We build camera rigs to order for advertising studios and rental houses, and our customers now ask for repeatable robotic camera moves over table-top sets. We need a six-axis motion control camera robot on a mobile pedestal.

1. About 60 a year, each for one customer. It is a premium product: performance comes before cost.
2. Reach 1,420 mm to the wrist centre, carrying 10 kg of camera, lens and accessories.
3. It shoots tables 700 to 900 mm high, from level with the top to straight down from 800 mm above it, and sweeps at least 300° about its base.
4. At full stretch the wrist must pass at 4.5 m/s where the rig may be fixed to the floor, and at 1.2 m/s where it may not.
5. Repeated takes must overlay within 0.1 mm.
6. The robot's flange follows ISO 9409-1-31.5-4-M5. Cameras mount by 1/4-20 UNC threads and an anti-twist pin to ISO 1222.
7. Two people roll it over level floors and through a 1,100 mm goods lift door. It weighs at most 550 kg, and rides lashed down in a van that may brake at 0.8 g.
8. Supply is one 230 V, 16 A socket; rated power is 3 kW.
9. It must not drive while it can roll. The arm must hold its position when power fails. The operator needs a stop button outside the arm's reach.
10. Glossy products show reflections, so whatever faces the set must be dark and dull.
11. Any motor must be replaceable on site with the arm left standing.
12. We have an ordinary machine builder's works with machining, sheet metal, welding, painting and assembly. Outside suppliers cover foundry work of every kind, forging, extrusion, moulding, printing, tube work, gears, heat treatment and electronics.

## Design

**A fast arm on something that rolls**

Two demands pull apart here: a fast arm wants to be bolted to concrete, and a rental rig has to roll into a lift. I settle the arm first, because its torques size everything below it.

A camera on a track and crane would give the reach, but it needs a laid track on every set. I choose a jointed arm. The shoulder axis stands 150 mm ahead of the turning axis, the upper arm is 610 mm and the forearm 660 mm: 150 + 610 + 660 = 1,420 mm. The pedestal is 640 mm high and the shoulder lies 450 mm above it, so it sits at 1,090 mm, just above the tables.

A central upper arm, forked at both ends, would stand in the forearm's way when the arm folds. I put the upper arm 100 to 200 mm to one side instead, so the elbow swings past it. The price is twist in the beam and in the joint bearings.

**What the six drives must give**

The worst static case is the arm held out level. With estimated link masses, the shoulder (A2) carries 9.81 × (15×0.3 + 19×0.7 + 5.5×1.1 + 3×1.27 + 1×1.4 + 10×1.5) = 432 N m. A 5.5 N m motor through a 121:1 cycloidal reducer at 0.8 efficiency gives 530 N m. At 4,500 rpm it would turn the joint at 223°/s; I rate it at 210.

| Axis | Drive | Rated torque | Rated speed |
|---|---|---|---|
| A1 base | 2 kW, gears 17:64, hollow cycloidal 32.5:1 | 490 N m | 220°/s |
| A2 shoulder | 2 kW, cycloidal 121:1 | 530 N m | 210°/s |
| A3 elbow | 1 kW, cycloidal 108:1 | 245 N m | 270°/s |
| A4 forearm roll | 300 W, gears 31:48, hollow strain wave 50:1 | 32 N m | 380°/s |
| A5 wrist | 200 W, belt, strain wave 120:1 | 31 N m | 310°/s |
| A6 camera roll | 200 W, belt, mitre gears, strain wave 50:1 | 13 N m | 490°/s |

At the wrist, head and camera mount take about 2 of A5's 31 N m, so it holds 10 kg at 29/98.1 = 0.30 m from its axis. The camera's seat is 178 mm out, which leaves room for a tall camera. A6 holds the same load 130 mm off its own axis.

A1 at 220°/s moves the wrist at 3.84 × 1.42 = 5.5 m/s. I estimate 64 kg m² at full stretch, so the 900 N m peak reaches that speed in about 0.3 s. The motors add up to 5.7 kW and the supply gives 3 kW, so the controller has to share it out.

The tightest bearing is the crossed roller ring at A4. With 10 kg and a level forearm, A3's peak torque tilts it with an estimated 251 N m, against a rating of 258. So thin a margin isn't proof: it has to be worked out again with weighed links, and A3's peak lowered if it fails. When A1 or A2 accelerate too, the controller has to divide that limit among them.

**Castings above, weight below**

Base and column are sand cast in ductile iron: they sit low, where weight helps. Upper arm, elbow housing and forearm are sand cast in A356-T6, because A2 has to lift them. Welded links would need many joints round the cable passages, and at 60 a year a die would not pay for itself. Cored sand castings give the hollow shapes, and milling gives the seats.

The upper arm is about 106 mm wide with 8 mm side walls. Counting only those walls, A2's peak of 1,200 N m gives 1,200,000/43,000 = 28 MPa, where sand-cast A356-T6 endures about 60 in fatigue, so stiffness rules and strength doesn't. Laser-cut C45 rings under the output screws spread their load over the cast floors.

A wrist motor on the A5 axis would stand 88 mm out beyond its reducer. I lay both wrist motors across the forearm and drive through 3 mm toothed belts on 105 mm centres, which keeps the wrist to 156 mm over its covers. The head is milled from 6061. The two covers are printed in PA12, as their hollow shape would otherwise need a mould or much milling.

Spigots centre the links on the A2, A3 and A4 outputs and diamond pins clock them. Gauge pins through reamed holes set the zero of A1 to A5; two engraved ticks set A6.

**Keeping it on its feet**

I estimate the rig at 450 kg. On castors it could tip about a line only 140 mm from the middle: 450 × 9.81 × 0.14 = 618 N m. The outstretched arm with its load asks about 560 of that. So four outriggers of 25 mm plate carry levelling feet 292 mm from the middle, which gives 1,290 N m. Six ballast plates of 20 kg are part of it; without them 945 N m would remain. Should the rig be rolled with the arm still out, the feet, wound up 22 mm, hang 17 mm off the floor once the castors have come down 5, and catch it at 17/(350 − 140) = 0.081, or just under 5°.

Standing free, the controller holds the tipping moment of each move and its stop to 930 N m, a factor of 1.4, and A1 and A2 to 60°/s. That is still 1.5 m/s at the wrist. A stop on the brakes alone may briefly exceed the stance; I expect a foot to rise less than 1 mm, and that must be worked out from the brakes' greatest torque and tested; if it rises more, the 60°/s must come down.

Full speed needs the floor. A2's peak puts an estimated 2,630 N m on the stance. With a factor of 1.5, each of two M12 rods through the outriggers pulls (3,945 − 1,290)/0.622/2 = 2.1 kN. A foot then carries about 4.3 kN, and the outrigger sees 35 MPa at its outer M16 hole, where S235 yields at 225. Without the rods the rig would go over, so a safety switch at each of the four outriggers must hold the controller to its free-standing limits until its rod is drawn tight in the floor. The model that follows lacks these switches, and the tow bar's switch and the prop that I ask for below; all of them hold up its release.

The frame is S235: a 20 mm floor plate, four legs of 70 × 70 × 4 tube and a 24.5 mm top plate, welded, with the robot's seat ground and drilled afterwards. Two cross tubes end outside the panels in M16 threads, with an eye in each for lashing. Braking at 0.8 g asks 450 × 9.81 × 0.8/2 = 1.8 kN of each of two level straps. They may pull across the eyes, where a plain eye bolt is weak, so these swivel and bear 1 t, or 9.8 kN, in any direction. The 2 mm DC01 panels lean 23°, from the small top out to the wide foot, and unscrew.

With the feet down the castors hang 5 mm clear. A positive-opening switch under each outrigger lies in both safety channels, so the drives stay off unless all four feet are down. The folding tow bar has an S355 pole, a friction pivot and a plunger that locks it upright.

**Leads through turning joints**

Outside loops at every joint would snag on the set, so the harness rises through a 36 mm bore in A1 and runs inside the upper arm. It is still in the open where it crosses to the shoulder and behind the elbow. Torsion cable is held to 180° a metre: 1.0 m for A1's ±170°, 0.84 m for the elbow and 1.05 m, partly coiled in the forearm, for A4's ±185°. The camera's own lead stays outside in a long loop, so that it can be changed without opening the arm. It is the one most likely to snag, and how its loop follows A6 through ±350° has to be worked out.

**Building and mending it**

The frame is welded and coated first, then fitted with castors, feet, ballast and controller. Column and A1 reducer go onto the base, and the base onto two pins in the top plate. Then come the A1 motor, shoulder drive, upper arm, elbow, forearm and wrist. The harness is drawn in before the covers close.

The large motors unscrew from outside. The A4 motor slides back and leaves through a side window while gear case and forearm stay on. The wrist motors sit under the wrist covers.

**Check against the brief**

- Volume and cost: the processes suit 60 a year and your works, with castings, prints, gears and tube work bought in; not costed.
- Reach and payload: met, 1,420 mm with 10 kg; A2 carries 432 of 530 N m.
- Tables and sweep: the tables are met, the sweep is missed as yet. To look straight down from 800 mm over a 900 mm table, the wrist stands about 650 mm above the shoulder and still reaches more than 1 m out. Level with a 700 mm top, the lens hangs 216 mm under the wrist, which is then 174 mm below the shoulder and reaches further. The base turns 340°, but a level arm clears the tow bar only when that is folded down, so a switch at its hinge must keep the drives off until then. Friction holds the bar at any angle, so it has to be worked out how that switch tells a bar that is down from one halfway.
- Speed: by calculation 5.5 m/s tied down and 1.5 m/s free about A1, 4.7 and 1.3 m/s about A2; to be tested with the tipping limits. Tied down, the need is missed until the rods have their switches: how one tells a tight rod from a loose one has to be worked out.
- Overlay within 0.1 mm: not shown. The play drawn in A1's gears alone gives 2 × 0.12/64/32.5 × 1,420 = 0.16 mm at the wrist if takes load different flanks, and that in A6's mitre gears 2 × 0.2/15/50 × 800 = 0.43 mm on a table 800 mm away. These and A4's gears need a closer mesh or a split, sprung gear; then to be tested.
- Interfaces: met at the camera shoe and at the flange, which has the standard's threads, recess, pin hole and 40 mm rim. Its seal runs on 52 mm and ends 76 mm from the wrist centre, and its face stands at 80. So it steps down to 40 over the last 80 − 76 = 4 mm, and pushes the camera no further out. Its own screws, on a 42 mm circle, sink through notches in the rim to behind the step.
- Lift door: met, 2 × (433 + 57.5) = 981 of 1,100 mm over the feet, rolled sideways with arm and tow bar inside that width. The bar must stay upright in the doorway. Whether two people roll it with ease is to be tested.
- Mass: 450 of 550 kg estimated; to be weighed.
- Lashing: met by calculation. Pulling across an eye, 240 mm out from the leg, 1.8 kN puts 1,800 × 240/22,000 = 20 MPa on the cross tube, of S235's 235, and the swivel eyes bear 9.8 kN.
- Supply: not shown. 3 kW from 16 A asks a power factor of 3,000/3,680 = 0.82, which a plain rectifier to 325 V commonly misses, so the controller needs power factor correction. Even then, not every motor can run at full power.
- Safety: foot switches as above. A2's brake holds 5.5 × 121 = 665 N m against 432. The stop button has a 10 m lead, and arm and camera reach under 2 m.
- Reflections: partly missed. The arm is black, and its paint must be ordered matt. Motor plugs, elbow connectors, conduit gland, plug hood and castor forks are commonly nickelled, silver or zinc-plated, so they are bought in matt black. The data lead and the earth leads at A1's motor have a black sheath, over a green-and-yellow core for earth, and most screws and clips that show are blackened. Sockets, main switch, handle and hinge stay bright, but they sit at the rear and face away from the set. On the tow bar, the shim ring in the pole is still bright steel and the pivot's nut isn't ordered in black; both must be blackened, as must the stainless camera screws and the foot switches' zinc-plated levers.
- Motor exchange: missed as yet. The layout lets each motor out, but the arm must be propped first, as each motor carries the brake of its axis; the time is to be tested. That prop must come with the rig, adjust to whatever angle A2 or A3 stopped at, screw to new threads in the castings and bear A2's 432 N m. Its length and the places of those threads have to be worked out.

design.py (build123d, millimetres) builds the pieces and their assembly, and ends with product, the parts list, where each made piece names the folder of its shop programs. Its other words: bodies: what moves as one, the first standing still; joins: how the copies of a body hold; joints: a tree, each at 0 in the pose drawn; stops: copies that meet at the end of a range; couples: gears, screws, belts and cables; cables: drawn only; order: each copy with the way it comes from, and how far; show: about six seconds of the product at work; yearly: how many are made in a year; spec: the ratings, loads, sizes and flows of such a product; drives: what moves each axis; tools: tool points with their payload. Part 1 of 7:

FILE: design.py
"""Six-axis motion control camera robot (1420 mm reach, 10 kg) on a mobile pedestal."""
import functools
import math
from bisect import bisect
from itertools import accumulate
from typing import NamedTuple

from build123d import *


# Each link has its own frame: x forward, y to the left, z up.
FRONT, BACK, LEFT, RIGHT, UP, DOWN = (1, 0, 0), (-1, 0, 0), (0, 1, 0), (0, -1, 0), (0, 0, 1), (0, 0, -1)
ABOVE, BELOW = (Align.CENTER, Align.CENTER, Align.MIN), (Align.CENTER, Align.CENTER, Align.MAX)
PITCH = {3: 0.5, 4: 0.7, 5: 0.8, 6: 1, 8: 1.25, 10: 1.5, 12: 1.75, 16: 2, 20: 2.5}  # ISO 261 coarse
CLEAR = {3: 3.4, 4: 4.5, 5: 5.5, 6: 6.6, 8: 9, 10: 11, 12: 13.5, 16: 17.5}  # ISO 273 medium
CAP_HEAD = {3: (5.5, 2.5), 4: (7, 3), 5: (8.5, 4), 6: (10, 5), 8: (13, 6), 10: (16, 8), 12: (18, 10), 16: (24, 14)}  # ISO 4762: head, key
BUTTON_HEAD = {3: (5.7, 1.65, 2), 4: (7.6, 2.2, 2.5), 5: (9.5, 2.75, 3), 6: (10.5, 3.3, 4)}  # ISO 7380: head, height, key
SUNK_HEAD = {6: (13.44, 4)}  # ISO 10642: head, key
DRAFT, STOCK, LEAD = 1.5, 2, 0.5  # draft of the castings, their machining stock, lead-in chamfers
PRINT = 35  # length of a core print
PRESS, RING_PRESS, SLIP = 0.08, 0.012, 0.04  # interference of a tube and of a bearing ring (k5, K7); clearance of a pilot, off the shaft
COVER_T = 3  # flat aluminium covers


class Holes(NamedTuple):
    """A pattern of like holes: their mouths, the way out of the metal, size and depth."""
    at: list
    way: tuple
    d: float
    deep: float
    kind: str = "drilled"  # or "tapped" (blind), "tapped through", "reamed" (blind), "reamed through"
    sink: tuple = (0, 0)  # counterbore: diameter, depth
    fine: float = 0  # pitch of a fine thread
    cone: float = 0  # diameter of a 90 degree countersink or lead-in
    jigged: bool = False  # on the drill press: a 118 degree point, and reamed to the foot

    @property
    def pitch(self):
        return self.fine or PITCH[self.d]

    @property
    def blind(self):
        return self.kind in ("tapped", "reamed")

    @property
    def core(self):
        """The drill that goes before the tap or reamer."""
        return round(self.d - self.pitch + 0.01, 1) if "tapped" in self.kind else round(self.d - 0.2, 1)

    @property
    def run_out(self):
        """How far that drill goes beyond a blind thread or reamed seat."""
        return 3 * self.pitch if "tapped" in self.kind else 0 if self.jigged else 0.6

    def seats(self, frame=Location(), lift=0):
        """Where the screw heads bear, lift above the mouths, on a piece that stands at frame."""
        return [frame * facing(Vector(p) + Vector(self.way) * (lift - self.sink[1]), self.way) for p in self.at]

    def threads(self):
        return [thread(self.d, p, Vector(p) - Vector(self.way) * self.deep, False, self.pitch) for p in self.at]


class Seat(NamedTuple):
    """A machined round recess: centre of its mouth, the way out, diameter, depth, lead-in, and how far it is cleared above."""
    at: tuple
    way: tuple
    d: float
    deep: float
    lead: float = 0
    over: float = 0


class Pocket(NamedTuple):
    """A milled face or pocket: its outline on the floor's plane, and how high it is cleared."""
    floor: Plane
    outline: Sketch
    high: float


def facing(at, way):
    """A place whose z points along way."""
    return Location(Plane(at, x_dir=LEFT if abs(Vector(way).X) > 0.5 else FRONT, z_dir=way))


def thread(d, start, end, male=True, pitch=None):
    return {"male": male, "d": d, "pitch": pitch or PITCH[d], "from": list(start), "to": list(end)}


def polar(r, angle, at=(0, 0)):
    return at[0] + r * math.cos(math.radians(angle)), at[1] + r * math.sin(math.radians(angle))


def circle_of(pcd, count, start=None):
    return [polar(pcd / 2, (180 / count if start is None else start) + k * 360 / count) for k in range(count)]


def corners(x, y, at=(0, 0)):
    return [(at[0] + i * x, at[1] + j * y) for i, j in ((1, 1), (-1, 1), (-1, -1), (1, -1))]


def mirrored(half):
    """An outline that is symmetric about its second axis, from its right half."""
    return [*half, *((-u, v) for u, v in reversed(half) if u)]


def on(place, points, z=0):
    """Points of a pattern, z above a place."""
    return [tuple((place * Pos(u, v, z)).position) for u, v in points]


def at_z(z, points):
    return [(x, y, z) for x, y in points]


def at_y(y, points):
    return [(x, y, z) for x, z in points]


def side_plane(y):
    """The plane across y on which sketches read (x, z)."""
    return Plane.XZ.offset(-y)


def outline(points, r=0):
    with BuildSketch() as sketch:
        Polygon(*points, align=None)
        if r:
            fillet(sketch.vertices(), r)
    return sketch.sketch


def disc(d, at=(0, 0)):
    with BuildSketch() as sketch:
        with Locations(at):
            Circle(d / 2)
    return sketch.sketch


def slot(length, width, at, angle=0):
    with BuildSketch() as sketch:
        with Locations(at):
            SlotOverall(length, width, rotation=angle)
    return sketch.sketch


def pull(sketch, plane, high, draft=0, mode=Mode.ADD):
    """Extrudes a sketch from a plane, along its normal or (negative) against it, leaning in by the draft."""
    face = plane * sketch.face()
    if face.normal_at().dot(plane.z_dir) * high < 0:
        face = -face
    extrude(face, amount=abs(high), taper=draft, mode=mode)


def rib(sketch, right, left, parting=0, draft=DRAFT):
    """A cast body on an (x, z) outline, drawn both ways from the parting out to y = right and y = left."""
    for y in (right, left):
        if y != parting:
            pull(sketch, side_plane(parting), parting - y, draft)


def turn(profile, place=Location(), mode=Mode.ADD):
    """Revolves a profile of (radius, z) points about the z axis of a place."""
    revolve(place * (Plane.XZ * outline(profile).face()), Axis(Plane(place).origin, Plane(place).z_dir), mode=mode)


def taper_pin(d, at, way, length, draft=DRAFT, mode=Mode.ADD):
    """A drafted round boss, print or (with a negative draft) hollow, d across where it starts."""
    turn([(0, 0), (d / 2, 0), (d / 2 - length * math.tan(math.radians(draft)), length), (0, length)], facing(at, way), mode)


def cutter(f):
    """The metal that one hole or seat takes away, with its mouth at the origin."""
    r = f.d / 2
    if isinstance(f, Seat):
        wall = [(r + f.lead, f.over + 0.01), (r + f.lead, 0), (r, -f.lead)] if f.lead else [(r, f.over + 0.01)]
        profile = [(0, f.over + 0.01), *wall, (r, -f.deep), (0, -f.deep)]
    else:
        wall = [(f.sink[0] / 2, 0.01), (f.sink[0] / 2, -f.sink[1]), (r, -f.sink[1])] if f.sink[0] else [(r, 0.01)]
        if f.cone:
            wall = [(f.cone / 2 + 0.01, 0.01), (r, r - f.cone / 2)]
        tip = f.deep + f.run_out if f.blind else 0
        foot = [(r, -f.deep), (f.core / 2, -f.deep), (f.core / 2, -tip), (0, -tip - (0.3 if f.jigged else 0.18) * f.core)] if f.blind else [(r, -f.deep - 0.01), (0, -f.deep - 0.01)]
        profile = list(dict.fromkeys([(0, 0.01), *wall, *foot]))
    return Solid.revolve(Plane.XZ * outline(profile).face(), 360, Axis.Z)


def machine(*features):
    """Cuts holes, seats and pockets out of the part being built."""
    tools = []
    for f in features:
        if isinstance(f, Pocket):
            tools.append(Solid.extrude(f.floor * f.outline.face(), f.floor.z_dir * f.high))
        else:
            tool = cutter(f)
            tools += [facing(p, f.way) * tool for p in ([f.at] if isinstance(f, Seat) else f.at)]
    add(tools, mode=Mode.SUBTRACT)


def slab(sketch, thick, *features):
    """A flat piece on z = 0, with its holes."""
    with BuildPart() as piece:
        extrude(sketch, thick, dir=UP)
        if features:
            machine(*features)
    return piece.part


def turned(profile, *features):
    """A round piece about z, with its holes."""
    with BuildPart() as piece:
        turn(profile)
        if features:
            machine(*features)
    return piece.part


def ring(bore, d, low, high):
    """The profile of a plain ring or, with no bore, a round bar."""
    return [(bore / 2, low), (d / 2, low), (d / 2, high), (bore / 2, high)]


# ---------------------------------------------------------------- axes
PEDESTAL_H = 640
SHOULDER_X, SHOULDER_Z = 150, 450
UPPER_ARM, FOREARM, ELBOW_OFFSET, FLANGE_X = 610, 660, 20, 80
POSE = {"A1": -2, "A2": -75, "A3": 117, "A4": 0, "A5": 48, "A6": 108}  # the controller's angles
RANGE = {"A1": (-170, 170), "A2": (-185, 65), "A3": (-137, 163), "A4": (-185, 185), "A5": (-120, 120), "A6": (-350, 350)}
# Mastering: with A2 at -90 degrees and the others at zero, a gauge pin passes through reamed holes on both sides of A1 to A5, and two engraved ticks meet on A6.
GAUGE_D, A4_GAUGE_D, GAUGE_DEEP, TICK = 6, 5, 8, (1, 0.4)


# ---------------------------------------------------------------- motors and reducers
class Motor(NamedTuple):
    """Servo motor: flange face on z = 0, shaft toward +z, plugs toward +x."""
    square: float
    length: float
    flange_t: float
    pilot: float
    pcd: float
    m: int
    shaft: float
    shaft_l: float
    cap: float
    cap_l: float

    @property
    def bolts(self):
        return circle_of(self.pcd, 4)

    @property
    def flat(self):
        """From the axis to the flat on the shaft."""
        return self.shaft / 2 - (1.5 if self.shaft > 10 else 0.5)


class DiamondPin(NamedTuple):
    """A locating pin in the form of DIN 6321 C: diameter and length of its head, and of its shank."""
    d: float
    head: float
    shank_d: float
    shank: float


class Reducer(NamedTuple):
    """Reducer: input side of the case flange on z = 0, output toward +z."""
    flange: float
    flange_t: float
    body: float
    body_h: float
    pilot_h: float
    pcd: float
    count: int
    m: int
    out: float
    out_h: float
    out_pcd: float
    out_count: int
    out_m: int
    core: float
    reach: float
    bore: float = 0

    @property
    def bolts(self):
        return circle_of(self.pcd, self.count)

    @property
    def out_bolts(self):
        return circle_of(self.out_pcd, self.out_count)

    @property
    def out_pin(self):
        """The pin that clocks a link on the output, between two screws."""
        return [(self.out_pcd / 2, 0)]


MAIN_MOTOR = Motor(110, 214, 14, 95, 130, 8, 19, 40, 98, 52)
ELBOW_MOTOR = Motor(88, 180, 12, 70, 100, 6, 14, 30, 84, 42)
ROLL_MOTOR = Motor(52, 100, 7, 40, 60, 4, 9, 20, 46, 24)
WRIST_MOTOR = Motor(40, 88, 5, 30, 46, 3, 8, 24, 35, 22)
MOTOR_SHIELD, MOTOR_FLUTES, EARTH_STUDS = 22, (-0.31, -0.22, 0.22, 0.31), [(31, -26), (31, -40)]  # rear shield; flutes, in widths of the side; (y, z) on the plugs' side
MOTOR_PILOT_H, PLUG_D, PLUG_L, PLUG_Y, PLUG_RISE, PLUG_BACK = 2.5, 26, 74, 16, 30, 24
MOTOR_SEAL = (1.75, 3, 0.4)  # lip seal in the pilot: outside, in shafts; width; squeeze of its lip
A1_REDUCER = Reducer(244, 24, 208, 62, 10, 226, 12, 8, 176, 70, 140, 8, 12, 60, 18, 46)
A2_REDUCER = Reducer(180, 22, 148, 38, 14, 165, 12, 8, 138, 43, 110, 8, 10, 36, 66)
A3_REDUCER = Reducer(133, 20, 110, 38, 14, 122, 12, 6, 100, 43, 78, 8, 8, 28, 66)
A4_REDUCER = Reducer(110, 8, 94, 15, 25, 102, 12, 4, 88, 19, 46, 8, 4, 36, 31, 29)
A5_REDUCER = Reducer(72, 8, 58, 24, 0, 65, 8, 3, 50, 28, 28, 8, 4, 14, 16)
A6_REDUCER = A5_REDUCER._replace(out_pcd=42, out_m=3, reach=24)
A1_HUB_D, A1_HUB_BOLTS, A4_HUB_D, A4_HUB_BOLTS = 84, circle_of(70, 6), 42, circle_of(35.5, 6)  # input ends of the hollow reducers
CYCLO_Y, MOTOR_Y = -64, 10  # seats of the A2 and A3 reducers and motors
# The stops lie 1 to 2 degrees past the ranges, which the safety board lets an axis near at 10 degrees a second; each stud bears its drive's peak torque.
BUFFER_D, BUFFER_H, A1_BUFFER_H, BUFFER_M, BUFFER_STUD, BUFFER_R = 28, 20, 13, 16, 20, 128
INPUT_CLAMPS = {A2_REDUCER: (54, 14, 6, 17), A3_REDUCER: (42, 12, 5, 13)}  # slit hub on the motor's shaft: diameter, length, screw, its offset
CLAMP_SLIT, CLAMP_SEAT, CLAMP_SCREW_L = 1.5, 6, 16
WASHER_M4, WIDE_WASHER_M4, WASHER_M16 = (4.3, 9, 0.8), (4.3, 12, 1), (17, 30, 3)  # ISO 7089, ISO 7093, ISO 7089
TAPER_PLUG, CLAMP_RING_T = (10, 1, 8), 4  # DIN 906: thread, pitch, length
OUT_PINS = {A2_REDUCER: DiamondPin(10, 10, 6, 9), A3_REDUCER: DiamondPin(8, 10, 6, 9), A4_REDUCER: DiamondPin(6, 7, 4, 6)}
CARRIER_DIAMOND, PIN_END_PLAY = DiamondPin(5, 8, 3, 5), 0.2
OUT_RECESS, GAP = (16, 2.5), 0.4  # centring recess of an output; running gap inside a unit


def plugged(at, way, deep):
    """A passage, and the thread of the taper plug that closes its mouth."""
    m, pitch, length = TAPER_PLUG
    return [Holes(at, way, m, length + 5 * pitch, "tapped through", fine=pitch), Holes(at, way, m - pitch, deep)]


def clamp_screw_y(unit):
    return CYCLO_Y + unit.reach - INPUT_CLAMPS[unit][1] / 2


# ---------------------------------------------------------------- gears
class Gear(NamedTuple):
    module: float
    teeth: int
    face: float
    backlash: float

    @property
    def tip(self):
        return self.module * (self.teeth + 2) / 2


A1_PINION, A1_GEAR = Gear(2, 17, 20, 0.12), Gear(2, 64, 18, 0.12)
A4_PINION, A4_GEAR = Gear(1, 31, 8, 0.08), Gear(1, 48, 10, 0.08)
A1_CENTRES = A1_GEAR.module * (A1_GEAR.teeth + A1_PINION.teeth) / 2
A4_CENTRES = A4_GEAR.module * (A4_GEAR.teeth + A4_PINION.teeth) / 2
A1_PINION_L, A1_NECK_D, A1_NECK_L, A1_SLEEVE_D, A1_SLEEVE_BORE_L = 75, 28, 16, 36, 38
A4_PINION_L, A4_SLEEVE_D = 21, 20
GEAR_RECESS, A1_GEAR_BORE = 2, 48
A1_GEAR_HOLES = Holes(at_z(A1_GEAR.face, A1_HUB_BOLTS), UP, CLEAR[5], A1_GEAR.face, sink=(9.5, 6))
A4_GEAR_HOLES = Holes(at_z(A4_GEAR.face, A4_HUB_BOLTS), UP, CLEAR[3], A4_GEAR.face)
A1_PINION_TAPS = Holes([(A1_SLEEVE_D / 2, 0, A1_PINION_L - z) for z in (10, 24)], FRONT, 6, A1_SLEEVE_D / 2 - 5, "tapped through")
A4_PINION_TAPS = Holes([(A4_SLEEVE_D / 2, 0, A4_PINION_L - 7)], FRONT, 4, A4_SLEEVE_D / 2 - 2, "tapped through")
MITRE, MITRE_HUB_D, MITRE_BACK, MITRE_SCREW = Gear(1.5, 20, 6.5, 0.2), 18, 33, 28
BELT_PITCH, BELT_W, BELT_TEETH, PULLEY_TEETH, PULLEY_W, PULLEY_Y = 3, 9, 94, 24, 12, 62  # HTD 3M
BELT_SPAN, PULLEY_R = (BELT_TEETH - PULLEY_TEETH) * BELT_PITCH / 2, PULLEY_TEETH * BELT_PITCH / (2 * math.pi)

# ---------------------------------------------------------------- base
DRUM_D, DRUM_WALL, BASE_H, SHOULDER_STEP, RING_D, WELL_D = 307, 8, 228, 208, 294, 276
FOOT_BACK, FOOT_FRONT, FOOT_HALF, FOOT_T, FOOT_R = -180, 153.5, 150, 28, 24
FOOT_BOLTS, FOOT_PINS = corners(130, 130), [(132, -98), (-132, 104)]
DECK_Z, DECK_T, DECK_BOSS_D, DECK_SEAT_Z, DECK_HOLE = 165, 14, 172, 145, 56
BOX_X, BOX_HALF, BOX_INNER, BOX_FLOOR, BOX_ROOF = -209, 104, 84, 14, 216
TURNTABLE_Z = 232
A1_STOP_R, A1_GAUGE_AT, A1_SEAL = 170, (-160, 0), (40, 62, 7)  # the seal on the cable tube: shaft, bore, width
A1_PLACE = facing((0, 0, TURNTABLE_Z), DOWN)
A1_OUT_Z = TURNTABLE_Z - A1_REDUCER.out_h
BASE_PANEL_BOLTS, BASE_LID_BOLTS = [(y, z) for y in (-92, 92) for z in (20, 204)], [(x, y) for x in (-198, -170) for y in (-91, 91)]
BASE_PANEL_HALF, BASE_PANEL_Z, BASE_PANEL_T, BASE_LID_T = 100, (4, BASE_H + 2), 4, 2
BASE_SOLE = Seat((-20, 0, 0), DOWN, 480, 0, over=8)
BASE_TOP = Seat((-10, 0, BASE_H), UP, 480, 0, over=8)
BASE_BACK = Pocket(Plane(facing((BOX_X, 0, 0), BACK)), outline(corners(115, 130, (0, -BASE_H / 2))), 12)
BASE_OUT_SEAT = Seat((0, 0, DECK_Z), UP, A1_REDUCER.out, DECK_Z - A1_OUT_Z, LEAD)
BASE_SEAL_SEAT = Seat((0, 0, A1_OUT_Z), UP, A1_SEAL[1], A1_SEAL[2], LEAD)
BASE_GAUGE_HOLE = Holes([(*A1_GAUGE_AT, BASE_H)], UP, GAUGE_D, GAUGE_DEEP, "reamed")
BASE_DECK_FACE = Seat((0, 0, DECK_SEAT_Z), DOWN, DECK_BOSS_D + 8, 0, over=4)
BASE_SPOTS = [Seat((x, y, FOOT_T), UP, 33, 0, over=6) for x, y in FOOT_BOLTS]
BASE_FOOT_HOLES = Holes(at_z(FOOT_T, FOOT_BOLTS), UP, CLEAR[16], FOOT_T)
BASE_PIN_HOLES = Holes(at_z(0, FOOT_PINS), DOWN, 10, 14, "reamed", cone=12)
BASE_OUT_HOLES = Holes(on(A1_PLACE, A1_REDUCER.out_bolts, TURNTABLE_Z - DECK_SEAT_Z), DOWN, CLEAR[12], A1_OUT_Z - DECK_SEAT_Z)
BASE_PANEL_TAPS = Holes([(BOX_X, y, z) for y, z in BASE_PANEL_BOLTS], BACK, 5, 10, "tapped")
BASE_LID_TAPS = Holes(at_z(BASE_H, BASE_LID_BOLTS), UP, 4, 8, "tapped")
BASE_EARTH_FACE = Pocket(Plane.XY.offset(52), outline(corners(22, 11, (FOOT_BACK - 23, BOX_HALF - STOCK + 11)), 8.5), -52)
BASE_EARTH_TAP = Holes([(-196, BOX_HALF - STOCK, 44)], LEFT, 6, 10, "tapped")
BASE_STOP_TAP = Holes([(A1_STOP_R, 0, BASE_H)], UP, BUFFER_M, BUFFER_STUD + 3, "tapped")
WELL_PLUG_ANGLE, WELL_PLUG_Z = 109, 198
BASE_WELL_TAP = Holes([(*polar(DRUM_D / 2 - 3.5, WELL_PLUG_ANGLE), WELL_PLUG_Z)], (*polar(1, WELL_PLUG_ANGLE), 0), TAPER_PLUG[0], 14, "tapped through", fine=TAPER_PLUG[1])
LID_BLOCK, LID_BLOCK_X = (16, 30), -198  # the column's lug faces it when A1 is at zero: square, height
BASE_HARNESS_TAP = Holes([(-74, 0, DECK_SEAT_Z)], DOWN, 6, 11, "tapped")  # the harness is clamped here, and twists from here to the column
HARNESS_POST_L, HARNESS_D, HARNESS_REACH = 40, 34, 27

# Connector panel, seen from behind: u toward the arm's right, v up.
BASE_PANEL = Location(Plane((BOX_X, 0, 0), x_dir=RIGHT, z_dir=BACK))
MOTOR_PLUG_AT, MOTOR_PLUG_SIZE, MOTOR_PLUG_CUT, MOTOR_PLUG_BOLTS = (38, 146), (58, 116), (36, 82), corners(19, 51)
OPTION_AT, OPTION_SIZE, OPTION_BOLTS, OPTION_CUT = (-46, 152), (64, 88, 17), [(0, -33), (0, 33)], (36, 40)
OPTION_HOLES = Holes(at_z(OPTION_SIZE[2], OPTION_BOLTS), UP, CLEAR[4], OPTION_SIZE[2], sink=(8.5, 5))
HOOD_HALF, HOOD = (21.5, 46), [(20, -46), (20, 46), (46, 46), (76, 14), (66, -28), (44, -46)]  # of the motor plug: out from the panel, up
HOOD_OUTLET, HOOD_NECK = Pos(0, 0, 52) * Rot(62, 0, 0), 74
BASE_SOCKETS = {"data": ((-58, 88), 20), "signal": ((-8, 72), 16), "mastering": ((-58, 52), 12)}  # place, thread
EARTH_AT, DATA_PLUG = (-16, 32), (26, 78, 100)  # the plug: square, end of its hood, length
RESOLVER_BOARD, RESOLVER_BOLTS, RESOLVER_AT, RESOLVER_LIFT = (76, 140), [*corners(33, 45, (0, 20)), (0, -64)], (-40, 134), 30
RESOLVER_SOCKETS = {"data": (24, -64), "signal": (-22, -64), "mastering": (10, -64),
                    **{f"A{k + 1}": (19 * (k % 3 - 1), -40 - 12 * (k // 3)) for k in range(6)}}
BOARD_T, BOARD_HOLE, BOARD_SOCKET_H = 1.6, 3.2, 6
BASE_PANEL_SCREWS = Holes(at_z(BASE_PANEL_T, [(-y, z) for y, z in BASE_PANEL_BOLTS]), UP, CLEAR[5], BASE_PANEL_T)
MOTOR_PLUG_TAPS = Holes(on(Pos(*MOTOR_PLUG_AT), MOTOR_PLUG_BOLTS, BASE_PANEL_T), UP, 4, BASE_PANEL_T, "tapped through")
OPTION_TAPS = Holes(on(Pos(*OPTION_AT), OPTION_BOLTS, BASE_PANEL_T), UP, 4, BASE_PANEL_T, "tapped through")
RESOLVER_TAPS = Holes(on(Pos(*RESOLVER_AT), RESOLVER_BOLTS, BASE_PANEL_T), UP, 3, BASE_PANEL_T, "tapped through")
BASE_SOCKET_TAPS = [Holes([(*at, BASE_PANEL_T)], UP, d, BASE_PANEL_T, "tapped through", fine=1) for at, d in BASE_SOCKETS.values()]

# ---------------------------------------------------------------- column
TURNTABLE_D, TURNTABLE_TOP, TURNTABLE_STOCK = 306, 285, 5
SHOULDER = (SHOULDER_X, SHOULDER_Z)
SHOULDER_D, HOOD_Y, SKIRT_Y, HOOD_BORE, SKIRT_BORE = 202, 78, -100, 170, 184
TOWER = [(44, 275), (126, 275), (198, 326), (204, 372), (104, 538), (44, 494)]
SPINE = [(-148, 275), (70, 275), (70, 516), (12, 508), (-92, 408), (-104, 352), (-148, 352)]
SPINE_ROOM = [(-140, 288), (100, 288), (100, 330), (34, 380), (34, 428), (56, 438), (56, 466), (68, 502), (16, 496), (-82, 402), (-95, 341), (-140, 341)]  # it follows the barrel
TOWER_ROOM = [(55, 288), (122, 288), (186, 333), (186, 354), (150, 352), (110, 360), (78, 384), (55, 412)]
SPINE_Y, SPINE_WALL, GLAND_BOX, GLAND_BOX_Y = -52, 10, corners(25, 38, (-123, 314)), 46
HARNESS_OUT, HARNESS_HOLE, LOOP_OUT, LOOP_HOLE, LOOP_BORE = (0, 340), 36, (-123, 318), 32, 26
HARNESS_LEADS = [((-6, 0), 14), ((7, 0), 11)]  # power and signal trunk
ENTRY_LIP, COLUMN_ENTRY_L = 4, SPINE_WALL + 10
A1_MOTOR_ANGLE, A1_MOTOR_Z, PAD_HALF, PAD_Y = 112.5, 326, 57, 132
A1_MOTOR_AT = polar(A1_CENTRES, A1_MOTOR_ANGLE)
A1_MOTOR_PLACE = Pos(*A1_MOTOR_AT, A1_MOTOR_Z) * Rot(0, 180, 0)
A2_PLACE = facing((SHOULDER_X, CYCLO_Y, SHOULDER_Z), RIGHT)
A2_MOTOR_PLACE = facing((SHOULDER_X, MOTOR_Y, SHOULDER_Z), RIGHT) * Rot(0, 0, -90)
GEAR_ROOM_D, GEAR_ROOM_Z, PINION_ROOM_D, CYCLO_ROOM_Y = 202, 272, 62, -16
A1_TUBE_D, A1_COLLAR_D, A1_TUBE_BORE, A1_TUBE_Z, A1_BUSH = A1_SEAL[0], 44, 36, (150, 282), (2, 11)  # the bush on its mouth: flange, height
GUARD_Y, GUARD_T, GUARD_BOLTS, POST_D = 146, 2, [(25, 308), (102, 366), (42, 412)], 22
GUARD = [(122, 366), (62, 450), (8, 496), (-22, 360), (24, 292)]
RIM_PADS, RIM_PAD_SIZE, RIM_PAD_Z = [(78, 140), (-44, 155)], (52, 28), 256  # lifting pads: x, and the y of their faces
A1_LUG, A1_LUG_HALF = corners(19, 16, (-165, 246)), 12
RIM_BLOCK, RIM_BLOCK_R, RIM_BLOCK_Z = (141, 152, 160), 160, (250, 290)  # angles of its corners
SKIRT_D, SKIRT_Z, SKIRT_T, SKIRT_GAP, SKIRT_RIBS = 294, (230.5, 238.5), (1.5, 2.5), 12, 168  # the ribbed strip under the rim: thickness between and on its ribs; degrees left for the lug
STOP_POST_D, STOP_POST_Y, STOP_MARGIN = 30, -79, 14.5
A2_POSTS = [polar(BUFFER_R, angle, SHOULDER) for angle in (-RANGE["A2"][0] + STOP_MARGIN, -RANGE["A2"][1] - STOP_MARGIN)]
A2_GAUGE_R, A2_GAUGE_ANGLE, GAUGE_EAR_W = 112, 240, 20  # between the posts
OIL_PORTS, OIL_PORT_D = [(0, -150, 249), (-55, -138, 262)], 8  # drain, and fill and level plug of the A1 gear room
OIL_PLUG_WASHER = (12.2, 16, 1.5)  # copper sealing ring DIN 7603 A
COLUMN_SOLE = Seat((0, 0, TURNTABLE_Z), DOWN, TURNTABLE_D + 70, 0, over=8)
COLUMN_A1_SEAT = Seat((0, 0, TURNTABLE_Z), DOWN, A1_REDUCER.body, A1_REDUCER.pilot_h + 2, 1)
COLUMN_TUBE_SEAT = Seat((0, 0, GEAR_ROOM_Z), DOWN, A1_COLLAR_D, A1_TUBE_Z[1] + A1_BUSH[0] - GEAR_ROOM_Z)
COLUMN_TUBE_HOLE = Seat((0, 0, A1_TUBE_Z[1] + A1_BUSH[0]), DOWN, A1_TUBE_D, 12)
COLUMN_OIL_FACES = [Seat(at, RIGHT, 20, 0, over=9) for at in OIL_PORTS]
COLUMN_OIL_TAPS = [Holes([at], RIGHT, 12, 15, "tapped", fine=1.5) for at in OIL_PORTS]
COLUMN_OIL_WAYS = [Holes([(x, y, z)], RIGHT, OIL_PORT_D, 5 - y - math.sqrt(GEAR_ROOM_D ** 2 / 4 - x ** 2)) for x, y, z in OIL_PORTS]
COLUMN_A2_GAUGE = Holes(at_y(STOP_POST_Y, [polar(A2_GAUGE_R, A2_GAUGE_ANGLE, SHOULDER)]), RIGHT, GAUGE_D, GAUGE_DEEP, "reamed")
COLUMN_KEY_WAY = plugged([(SHOULDER_X + SHOULDER_D / 2, clamp_screw_y(A2_REDUCER), SHOULDER_Z + INPUT_CLAMPS[A2_REDUCER][3])], FRONT, 62)  # to the input's clamp screw
COLUMN_A1_TAPS = Holes(on(A1_PLACE, A1_REDUCER.bolts), DOWN, 8, 14, "tapped")
COLUMN_CLAMP_HOLES = Holes(at_z(TURNTABLE_Z, [polar(134, angle) for angle in (220, 255, 290)]), DOWN, 8.5, TURNTABLE_TOP - TURNTABLE_Z + 1)
COLUMN_PAD = Pocket(Plane.XY.offset(A1_MOTOR_Z), outline(corners(61, 64, (A1_MOTOR_AT[0] - 3, A1_MOTOR_AT[1] + 7)), 11), 10)
COLUMN_PAD_SEAT = Seat((*A1_MOTOR_AT, A1_MOTOR_Z), UP, MAIN_MOTOR.pilot, 4, LEAD)
COLUMN_PAD_HOLE = Seat((*A1_MOTOR_AT, A1_MOTOR_Z - 4), UP, PINION_ROOM_D - 12, 16)
COLUMN_PAD_TAPS = Holes(on(A1_MOTOR_PLACE, MAIN_MOTOR.bolts), UP, 8, 14, "tapped")
COLUMN_A2_FACE = Seat((SHOULDER_X, CYCLO_Y, SHOULDER_Z), RIGHT, A2_REDUCER.flange + 2, 0, over=STOCK + 1)
COLUMN_A2_SEAT = Seat((SHOULDER_X, CYCLO_Y, SHOULDER_Z), RIGHT, A2_REDUCER.body, A2_REDUCER.pilot_h + 2, 1)
COLUMN_A2_TAPS = Holes(on(A2_PLACE, A2_REDUCER.bolts), RIGHT, 8, 16, "tapped")
COLUMN_MOTOR_FACE = Seat((SHOULDER_X, MOTOR_Y, SHOULDER_Z), LEFT, 154, 0, over=STOCK + 1)
COLUMN_MOTOR_SEAT = Seat((SHOULDER_X, MOTOR_Y, SHOULDER_Z), LEFT, MAIN_MOTOR.pilot, MOTOR_Y - CYCLO_ROOM_Y + 1, LEAD)  # bored with the reducer's seat
COLUMN_MOTOR_TAPS = Holes(on(A2_MOTOR_PLACE, MAIN_MOTOR.bolts), LEFT, 8, 14, "tapped")
COLUMN_WEB_HOLES = Holes(on(A2_MOTOR_PLACE, circle_of(108, 4, 70)), LEFT, 5, MOTOR_Y - CYCLO_ROOM_Y + 1)  # closed by the motor
COLUMN_POST_FACES = [Seat((x, GUARD_Y, z), LEFT, 26, 0, over=RIM_PADS[1][1] - GUARD_Y + 1) for x, z in GUARD_BOLTS]
COLUMN_GUARD_TAPS = Holes(at_y(GUARD_Y, GUARD_BOLTS), LEFT, 6, 12, "tapped")
COLUMN_LIFT_TAPS = [Holes([(x, y, RIM_PAD_Z)], LEFT, 10, 12, "tapped") for x, y in RIM_PADS]
COLUMN_HARNESS_HOLE = Seat((HARNESS_OUT[0], SPINE_Y, HARNESS_OUT[1]), RIGHT, HARNESS_HOLE, SPINE_WALL + 3)
COLUMN_LOOP_FACE = Seat((LOOP_OUT[0], GLAND_BOX_Y - STOCK, LOOP_OUT[1]), LEFT, 40, 0, over=STOCK + 1)
COLUMN_LOOP_TAP = Holes([COLUMN_LOOP_FACE.at], LEFT, LOOP_HOLE, SPINE_WALL, "tapped through", fine=1.5)
GAUGE_AT, GAUGE_Y, GAUGE_TOP = (A1_GAUGE_AT[0], 275), 24, 286  # boss of the A1 mastering gauge
GAUGE_CAP = (16, 28)
COLUMN_BOX_SPOTS = [Seat((LOOP_OUT[0] + 6, y, 350), UP, 12, 0, over=4) for y in (22, -22)]
COLUMN_BOX_TAPS = Holes([spot.at for spot in COLUMN_BOX_SPOTS], UP, 6, 10.5, "tapped through")  # two spare earth points, for what is mounted on the column
COLUMN_GAUGE_FACE = Seat((GAUGE_AT[0], GAUGE_Y, GAUGE_AT[1]), LEFT, 16, 0, over=STOCK + 1)
COLUMN_GAUGE_TAP = Holes([COLUMN_GAUGE_FACE.at], LEFT, 8, GAUGE_Y + 3, "tapped")  # its screw shuts the gauge's bore, or clamps the gauge in it
COLUMN_GAUGE_BORE = Holes([(*A1_GAUGE_AT, TURNTABLE_Z)], DOWN, GAUGE_D, GAUGE_TOP - TURNTABLE_Z, "reamed through")

# ---------------------------------------------------------------- upper arm: z along it from the shoulder
LINK_FACE, LINK_PARTING, LINK_BACK = -104, -122, -158
LINK_HUBS = [(0, 180, 160, 136), (UPPER_ARM, 162, 140, 108)]  # z, diameters at the parting and at the back, pocket
LINK_ROWS = [(20, 76, -108, -153, 7), (90, 63, -107, -172, 7), (170, 53, -102, -192, 7), (305, 53, -100, -201, 7),
             (440, 53, -102, -193, 7), (530, 61, -107, -172, 7), (595, 71, -108, -152, 7)]  # z, half width, ridge, back, bevel
LINK_ROOM_ROWS = [(40, 52, -126, -146, 7), (90, 52, -124, -153, 7), (170, 45, -112, -183, 3), (305, 45, -109, -193, 3),
                  (440, 45, -112, -184, 3), (530, 50, -124, -153, 8), (585, 46, -126, -146, 13)]  # its bevel keeps the wall even, and metal under the elbow cover's screws
LINK_LUGS, LINK_LUG_SIZE, LINK_LUG_Y = (BUFFER_R + 2, UPPER_ARM - BUFFER_R - 2), (72, 48), -86
LINK_WINDOW, LINK_COVER, LINK_COVER_Y = (18, 48), (32, 64), -198  # half sizes
LINK_COVER_BOLTS, HUB_COVER_BOLTS = corners(25, 56), [circle_of((back + pocket) / 2, 4) for _, _, back, pocket in LINK_HUBS]
HUB_COVER_HOLE, TRUNK_CLAMP = 44, (27, 22, 12)  # the clamp on the arm cover: bore, height of its middle, width
A3_GAUGE_AT, LINK_EAR_Y, LINK_EAR_BACK = (4, -97), -106, -126
LINK_GAUGES = [polar(A2_GAUGE_R, A2_GAUGE_ANGLE), (-A3_GAUGE_AT[1], UPPER_ARM + A3_GAUGE_AT[0])]  # (x, z)
LINK_A2_PLACE, LINK_A3_PLACE = facing((0, CYCLO_Y, 0), RIGHT), facing((0, CYCLO_Y, UPPER_ARM), RIGHT)
LINK_OUT_Y = CYCLO_Y - A2_REDUCER.out_h
LINK_FACES = [Seat((0, LINK_FACE, z), LEFT, d + 4, 0, over=6) for z, d, _, _ in LINK_HUBS]
LINK_SEATS = [Seat((0, LINK_FACE, z), LEFT, r.out, LINK_FACE - LINK_OUT_Y, LEAD) for z, r in ((0, A2_REDUCER), (UPPER_ARM, A3_REDUCER))]
LINK_BACKS = [Seat((0, LINK_BACK, z), RIGHT, d + 4, 0, over=20) for z, _, d, _ in LINK_HUBS]
LINK_FLOORS = [Seat((0, LINK_PARTING, z), RIGHT, d - 5, 0, over=STOCK + 1) for z, _, _, d in LINK_HUBS]
LINK_HOLES = [Holes(on(place, r.out_bolts, CYCLO_Y - LINK_PARTING), RIGHT, CLEAR[r.out_m], LINK_OUT_Y - LINK_PARTING)
              for place, r in ((LINK_A2_PLACE, A2_REDUCER), (LINK_A3_PLACE, A3_REDUCER))]
HUB_COVER_PLACES = [facing((0, LINK_BACK, z), RIGHT) for z, _, _, _ in LINK_HUBS]
LINK_PIN_HOLES = [Holes(on(place, r.out_pin, r.out_h), LEFT, OUT_PINS[r].shank_d, LINK_OUT_Y - LINK_PARTING, "reamed through")
                  for place, r in ((LINK_A2_PLACE, A2_REDUCER), (LINK_A3_PLACE, A3_REDUCER))]
LINK_GAUGE_HOLES = [Holes(at_y(LINK_EAR_Y, [at]), LEFT, GAUGE_D, LINK_EAR_Y - LINK_EAR_BACK, "reamed through") for at in LINK_GAUGES]
LINK_HUB_TAPS = [Holes(on(place, bolts), RIGHT, 4, 8, "tapped") for place, bolts in zip(HUB_COVER_PLACES, HUB_COVER_BOLTS)]
LINK_BUFFER_SPOTS = [Seat((0, LINK_LUG_Y, z), LEFT, BUFFER_D + 2, 0, over=STOCK + 1) for z in (BUFFER_R, UPPER_ARM - BUFFER_R)]
LINK_BUFFER_TAPS = [Holes([spot.at], LEFT, BUFFER_M, LINK_LUG_Y - LINK_PARTING + 1, "tapped through") for spot in LINK_BUFFER_SPOTS]
LINK_COVER_PLACE = facing((0, LINK_COVER_Y, UPPER_ARM / 2), RIGHT)
LINK_COVER_SEAT = Pocket(Plane(LINK_COVER_PLACE), outline(corners(LINK_COVER[0] + 1, LINK_COVER[1] + 1), 9), 6)
LINK_COVER_TAPS = Holes(on(LINK_COVER_PLACE, LINK_COVER_BOLTS), RIGHT, 4, 9, "tapped through")
LINK_PLUG_TAP = Holes([(-42, -112.5, 100)], LEFT, TAPER_PLUG[0], 14, "tapped through", fine=TAPER_PLUG[1])  # a draw wire for the trunks goes in here
ARM_CLIP, LINK_SIDE = (5, 9, 4), tuple(Vector(FRONT).rotate(Axis.Y, 6.9).rotate(Axis.Z, -3.3))  # bore, reach, screw; the way out of the beam's front face
LINK_CLIP_TAP = Holes([(55.8, -150, 500)], LINK_SIDE, ARM_CLIP[2], 10, "tapped through")  # close under the elbow

# ---------------------------------------------------------------- elbow housing: x along the forearm from the elbow
ELBOW_D, ELBOW_RIM_Y, ELBOW_BORE, ELBOW_SKIRT_BORE = 176, 63, 154, 150
ELBOW_SLOPE = [(-20, 65), (-95, 32), (-95, 70), (-20, 70)]  # (x, y): the rim falls away behind, where the leads pass
ELBOW_ROWS = [(10, -80, 82, 58, 5), (70, -78, 88, 59, 5), (130, -69, 88, 60, 5), (200, -58, 84, 60, 4.5),
              (270, -45, 81, 60, 3), (325, -40, 80, 59.5, 2.1), (342, -39, 79, 59, 2)]  # x, bottom, top, half width, fullness
ELBOW_ROOM_ROWS = [(94, -63, 79, 45, 5), (135, -59, 79, 47, 5), (200, -49, 75, 47, 4.5), (270, -36, 72, 47, 3), (297, -32, 71, 45, 2.5)]
ELBOW_NECK_ROOM = [(104, -62), (104, 74), (30, 74), (46, 46), (62, 18), (62, -18), (46, -46), (36, -64)]
A4_SEAT_X, ELBOW_END_X = 324, 339
A3_PLACE, A4_PLACE = facing((0, CYCLO_Y, 0), RIGHT), facing((A4_SEAT_X, 0, ELBOW_OFFSET), FRONT)
A3_MOTOR_PLACE = facing((0, MOTOR_Y, 0), RIGHT) * Rot(0, 0, 180)
A4_MOTOR_X, A4_MOTOR_Z = 269, ELBOW_OFFSET - A4_CENTRES
A4_MOTOR_PLACE = facing((A4_MOTOR_X, 0, A4_MOTOR_Z), FRONT) * Rot(0, 0, -90)
# Two plates close the bay's far side. With the harness plate off, its plug pulled and the two screws of its flange out, the A4 motor slides 17.5 back
# and leaves by the window, with flange and pinion; the tube seal then lies open. Gear case, reducer and forearm stay on.
BAY_FRAME, CARRIER_X = [(146, -60), (314, -52), (314, 67), (146, 67)], 277
CARRIER = [(CARRIER_X, BAY_FRAME[1][1]), *BAY_FRAME[1:3], (CARRIER_X, BAY_FRAME[2][1])]
HARNESS_PLATE = [BAY_FRAME[0], (CARRIER_X - 0.5, -54), (CARRIER_X - 0.5, BAY_FRAME[3][1]), BAY_FRAME[3]]
CARRIER_WINDOW = [(150, -47), (302, -47), (302, 56), (160, 56), (160, 22), (150, 12)]
CARRIER_Y, CARRIER_T, BELLY_Y = -62, 6, 42
HARNESS_PLUGS = {"power": ((200, 28), 32), "signal": ((246, 28), 25)}  # on the harness plate: place, thread
CARRIER_BOLTS, CARRIER_PINS = [(308, 42), (308, -32), (287, 61.5)], [(308, -18), (299, 61.5)]
HARNESS_PLATE_BOLTS = [(152, 42), (210, 61.5), (268, 61.5), (156, -53)]
WRIST_LEAD_D, BAY_POST_AT, BAY_POST_L, BAY_CLIP = 9, (170, 49), 30, (18, 16, 5)  # the clip that holds both wrist leads: bore, reach, screw
MOTOR_FLANGE_T, MOTOR_FLANGE_BACK, MOTOR_SPIGOT, MOTOR_FLANGE_BOLTS = 7, -46, (34, 38, 5), [(-38, -17), (-38, 17)]  # the spigot: bore, outside, length
# The motor lug is the case of the A4 gears: z runs from the motor flange to the reducer's back, and its foot stands on the carrier.
LUG_X = A4_MOTOR_X + MOTOR_FLANGE_T
LUG_L, LUG_WALL, LUG_HALF, LUG_CORNER, PINION_ROOM_L = A4_SEAT_X - A4_REDUCER.pilot_h - LUG_X - 0.3, 5.5, 33, 14, 18.5
LUG_BOLTS, LUG_PINS = [(-16, 11), (60, 11)], [(0, 11), (44, 11)]  # on the foot: (y, z)
A4_SEAL, LUG_O_RING, A4_GAUGE_R = (28, 35, 4), (57, 2), 62  # on the cable tube: shaft, bore, width; inside and cord
SIDE_COVER, SIDE_WINDOW = [(102, -36), (203, -24), (203, 59), (102, 64)], [(122, -18), (185, -11), (185, 43), (122, 46)]
SIDE_COVER_Y, SIDE_COVER_BOLTS = 57, [(144, 53), (195, 50), (195, -17), (144, -24), (110, 18)]
TOP_PADS = [([(108, 70), (178, 70), (172, 96), (114, 97)], 36), ([(186, 70), (214, 70), (213, 100), (187, 100)], 24)]  # outline, half width
GAUGE_RIB, GAUGE_RIB_Y = corners(13, 15, (4, -94)), (-80, 58)
CLIP_AT, CLIP_D, CLIP_REACH, CLIP_T = (4, -99), 17, 17, 1.6
FILL_AT, FILL_Y = (249, 22), 57
A3_POSTS = [polar(BUFFER_R, angle) for angle in (RANGE["A3"][1] - 180 + STOP_MARGIN, RANGE["A3"][0] + 180 - STOP_MARGIN)]
ELBOW_HOLE_AT, ELBOW_HOLE_D = (122, 0, -80), 34
CONDUIT_D = 18
ELBOW_LEADS = [((0, -6), 6), ((4.5, 10.5), 9), ((-4.5, 11.5), 7)]  # signal box, A3 power, A3 resolver
ELBOW_ENTRY_L, CONDUIT_SOCKET = 27, Seat((*ELBOW_LEADS[0][0], 0), DOWN, CONDUIT_D, 12)  # the conduit ends in the grommet
SIGNAL_PLACE = Pos(193, 0, -80) * Rot(0, -17, 0)
BRACKET_X, BRACKET_Y, BRACKET_H, BRACKET_T, BRACKET_R, BRACKET_BOLTS = (-86, 64), 62, 50, 2.5, 2.5, [(52, 39), (-76, 39)]
BRACKET_BOSSES = [(x, z) for x, _, z in (tuple((SIGNAL_PLACE * Pos(u, 0, v)).position) for u, v in BRACKET_BOLTS)]
ELBOW_A3_FACE = Seat((0, CYCLO_Y, 0), RIGHT, A3_REDUCER.flange + 5, 0, over=STOCK + 1)
ELBOW_A3_SEAT = Seat((0, CYCLO_Y, 0), RIGHT, A3_REDUCER.body, A3_REDUCER.pilot_h + 2, 1)
ELBOW_A3_TAPS = Holes(on(A3_PLACE, A3_REDUCER.bolts), RIGHT, 6, 17, "tapped")
ELBOW_MOTOR_FACE = Seat((0, MOTOR_Y, 0), LEFT, 124, 0, over=STOCK + 1)

ELBOW_MOTOR_SEAT = Seat((0, MOTOR_Y, 0), LEFT, ELBOW_MOTOR.pilot, MOTOR_Y - CYCLO_ROOM_Y + 1, LEAD)  # bored with the reducer's seat
ELBOW_MOTOR_TAPS = Holes(on(A3_MOTOR_PLACE, ELBOW_MOTOR.bolts), LEFT, 6, 15, "tapped")
ELBOW_END = Seat((ELBOW_END_X, 0, ELBOW_OFFSET), FRONT, 144, 0, over=6)
ELBOW_A4_RECESS = Seat((ELBOW_END_X, 0, ELBOW_OFFSET), FRONT, A4_REDUCER.flange + 1, ELBOW_END_X - A4_SEAT_X, LEAD)
ELBOW_A4_SEAT = Seat((A4_SEAT_X, 0, ELBOW_OFFSET), FRONT, A4_REDUCER.body, A4_REDUCER.pilot_h + 4, LEAD)
ELBOW_A4_TAPS = Holes(on(A4_PLACE, A4_REDUCER.bolts), FRONT, A4_REDUCER.m, 13.5, "tapped")
ELBOW_CARRIER_FACE = Pocket(side_plane(CARRIER_Y), outline(corners(88, 71, (231.5, 3.5)), 11), STOCK + 1)
ELBOW_CARRIER_TAPS = Holes(at_y(CARRIER_Y, CARRIER_BOLTS + HARNESS_PLATE_BOLTS), RIGHT, 5, 10, "tapped")
ELBOW_CARRIER_PINS = Holes(at_y(CARRIER_Y, CARRIER_PINS), RIGHT, CARRIER_DIAMOND.d, CARRIER_DIAMOND.head, "reamed")
ELBOW_COVER_SEAT = Pocket(side_plane(SIDE_COVER_Y), outline(SIDE_COVER, 8), -6)
ELBOW_COVER_TAPS = Holes(at_y(SIDE_COVER_Y, SIDE_COVER_BOLTS), LEFT, 4, 6, "tapped")
ELBOW_BOSS_FACES = [Seat((x, BRACKET_Y, z), LEFT, 22, 0, over=STOCK + 1) for x, z in BRACKET_BOSSES]
ELBOW_BRACKET_TAPS = Holes(at_y(BRACKET_Y, BRACKET_BOSSES), LEFT, 6, 11, "tapped")
ELBOW_FILL_SPOT = Seat((FILL_AT[0], FILL_Y, FILL_AT[1]), LEFT, 27, 0, over=5)
ELBOW_FILL_TAP = Holes([ELBOW_FILL_SPOT.at], LEFT, 12, 14, "tapped through", fine=1.5)
ELBOW_DIMPLE = Seat((230, ELBOW_ROWS[3][3], FILL_AT[1]), LEFT, 3, 3)
ELBOW_SPARE_SPOT = Seat((82, 56, -48), LEFT, 12, 0, over=8)
ELBOW_SPARE_TAP = Holes([ELBOW_SPARE_SPOT.at], LEFT, 8, 11, "tapped")  # for a load on the arm; a set screw closes it
ELBOW_CLIP_TAP = Holes(at_y(GAUGE_RIB_Y[1], [CLIP_AT]), LEFT, 5, 12, "tapped")
ELBOW_CLAMP_HOLES = Holes(at_y(MOTOR_Y, circle_of(81, 2)), LEFT, 5, MOTOR_Y - CYCLO_ROOM_Y + 1)  # closed by the motor
ELBOW_WALL_HOLE = Holes([(194, SIDE_COVER_Y, 16)], LEFT, 6.8, 14)  # for a clamping screw; closed by the side cover
ELBOW_A3_GAUGE = Holes(at_y(GAUGE_RIB_Y[0], [A3_GAUGE_AT]), RIGHT, GAUGE_D, GAUGE_DEEP, "reamed")
ELBOW_A4_GAUGE = Holes([(ELBOW_END_X, 0, ELBOW_OFFSET - A4_GAUGE_R)], FRONT, A4_GAUGE_D, GAUGE_DEEP, "reamed")
ELBOW_KEY_WAY = plugged([(-INPUT_CLAMPS[A3_REDUCER][3], clamp_screw_y(A3_REDUCER), ELBOW_D / 2)], UP, 60)  # to the input's clamp screw
HARNESS_TAPS = [Holes([(*at, CARRIER_T)], UP, d, CARRIER_T, "tapped through", fine=1.5) for at, d in HARNESS_PLUGS.values()]
CARRIER_HOLES = Holes(at_z(CARRIER_T, CARRIER_BOLTS), UP, CLEAR[5], CARRIER_T)
HARNESS_PLATE_HOLES = Holes(at_z(CARRIER_T, HARNESS_PLATE_BOLTS), UP, CLEAR[5], CARRIER_T)
CARRIER_EARTH_TAP = Holes([(248, -8, 0)], DOWN, 6, CARRIER_T, "tapped through")
BAY_POST_TAP = Holes([(*BAY_POST_AT, 0)], DOWN, BAY_CLIP[2], CARRIER_T, "tapped through")
CARRIER_LUG_BOLTS, CARRIER_LUG_PINS = ([(LUG_X + z, A4_MOTOR_Z + y) for y, z in points] for points in (LUG_BOLTS, LUG_PINS))
CARRIER_LUG_HOLES = Holes(at_z(CARRIER_T, CARRIER_LUG_BOLTS), UP, CLEAR[5], CARRIER_T)
CARRIER_PIN_HOLES = [Holes(at_z(CARRIER_T, pair), UP, d, CARRIER_T, "reamed through")
                     for pair, d in zip(zip(CARRIER_PINS, CARRIER_LUG_PINS), (CARRIER_DIAMOND.d, CARRIER_DIAMOND.shank_d))]  # for the dowels, and the diamond pins' shanks
MOTOR_FLANGE_SEAT = Seat((0, 0, 0), DOWN, ROLL_MOTOR.pilot, MOTOR_PILOT_H + 0.5, LEAD)
MOTOR_FLANGE_BORE = Seat((0, 0, MOTOR_FLANGE_SEAT.deep), DOWN, MOTOR_SPIGOT[0], MOTOR_FLANGE_T + MOTOR_SPIGOT[2] - MOTOR_FLANGE_SEAT.deep + 0.3)  # the pinion passes
MOTOR_FLANGE_NOTCH = Seat((0, A4_CENTRES, 0), DOWN, A4_SEAL[0] + 3, MOTOR_FLANGE_T + 0.3)  # round the cable tube
MOTOR_FLANGE_TAPS = Holes(at_z(0, ROLL_MOTOR.bolts), DOWN, ROLL_MOTOR.m, MOTOR_FLANGE_T, "tapped through")
MOTOR_FLANGE_HOLES = Holes(at_z(0, MOTOR_FLANGE_BOLTS), DOWN, CLEAR[5], MOTOR_FLANGE_T)
LUG_PINION_ROOM = Seat((0, 0, 0), DOWN, MOTOR_SPIGOT[1], PINION_ROOM_L, LEAD)
LUG_RING_SEAT = Seat((0, A4_CENTRES, LUG_L), UP, LUG_O_RING[0] + 2 * LUG_O_RING[1], 1.3)
LUG_GEAR_ROOM = Seat((0, A4_CENTRES, LUG_L), UP, 2 * A4_GEAR.tip + 4, LUG_L - LUG_WALL)
LUG_SEAL_SEAT = Seat((0, A4_CENTRES, 0), DOWN, A4_SEAL[1], A4_SEAL[2], LEAD)
LUG_TUBE_HOLE = Seat((0, A4_CENTRES, A4_SEAL[2]), DOWN, A4_SEAL[0] + 2, LUG_WALL - A4_SEAL[2] + 0.5)
LUG_FLANGE_TAPS = Holes(at_z(0, MOTOR_FLANGE_BOLTS), DOWN, 5, 10.5, "tapped")
LUG_FOOT_TAPS = Holes([(CARRIER_Y, *at) for at in LUG_BOLTS], BACK, 5, 12, "tapped")
LUG_PIN_HOLES = Holes([(CARRIER_Y, *at) for at in LUG_PINS], BACK, CARRIER_DIAMOND.d, CARRIER_DIAMOND.head, "reamed")

# ---------------------------------------------------------------- forearm: x from the elbow, along the A4 axis
FOREARM_ROWS = [(338, 55, 55, 2), (346, 55, 55, 2.3), (366, 54, 55.5, 4), (395, 52.5, 55, 4.5), (478, 52, 52, 4.5), (505, 57, 51, 5.5), (533, 77, 51, 8)]  # x, half width, half height, fullness
FOREARM_ROOM_ROWS = [(355, 40, 42, 2.4), (372, 44, 47, 4), (395, 44, 47, 4.5), (478, 44, 45, 5), (531, 43.5, 44, 12), (581, 43.5, 44, 12)]
FOREARM_X, FORK_X, FORK_KNEE, CROTCH_X, FORK_HALF_H, FORK_R = 341, 531, 580, 587, 49, 45
FORK_GAP, FORK_Y, FORK_WALL, FORK_FLOOR, BEARING_FLOOR, COVER_Y = 42.5, 60, 7, 50, 56, 78
WRIST_MOTOR_Z = 20.5
BELT_ANGLE = math.degrees(math.asin(WRIST_MOTOR_Z / BELT_SPAN))
WRIST_MOTOR_X = FOREARM - BELT_SPAN * math.cos(math.radians(BELT_ANGLE))
WRIST_SIDES = [facing((0, 0, 0), LEFT), facing((0, 0, 0), RIGHT)]  # A5 drive, A6 drive: the one is the other turned over
WRIST_COVER_BOLTS = [(x, s * z) for x, z in ((546, 45.5), (590, 45), (637, 42.6), polar(FORK_R - FORK_WALL / 2, 45, (FOREARM, 0))) for s in (1, -1)]
WRIST_COVER_WALL, WRIST_COVER_RIM, WRIST_COVER_EDGE, WRIST_COVER_FOOT = 2.5, 8.5, 8, 4
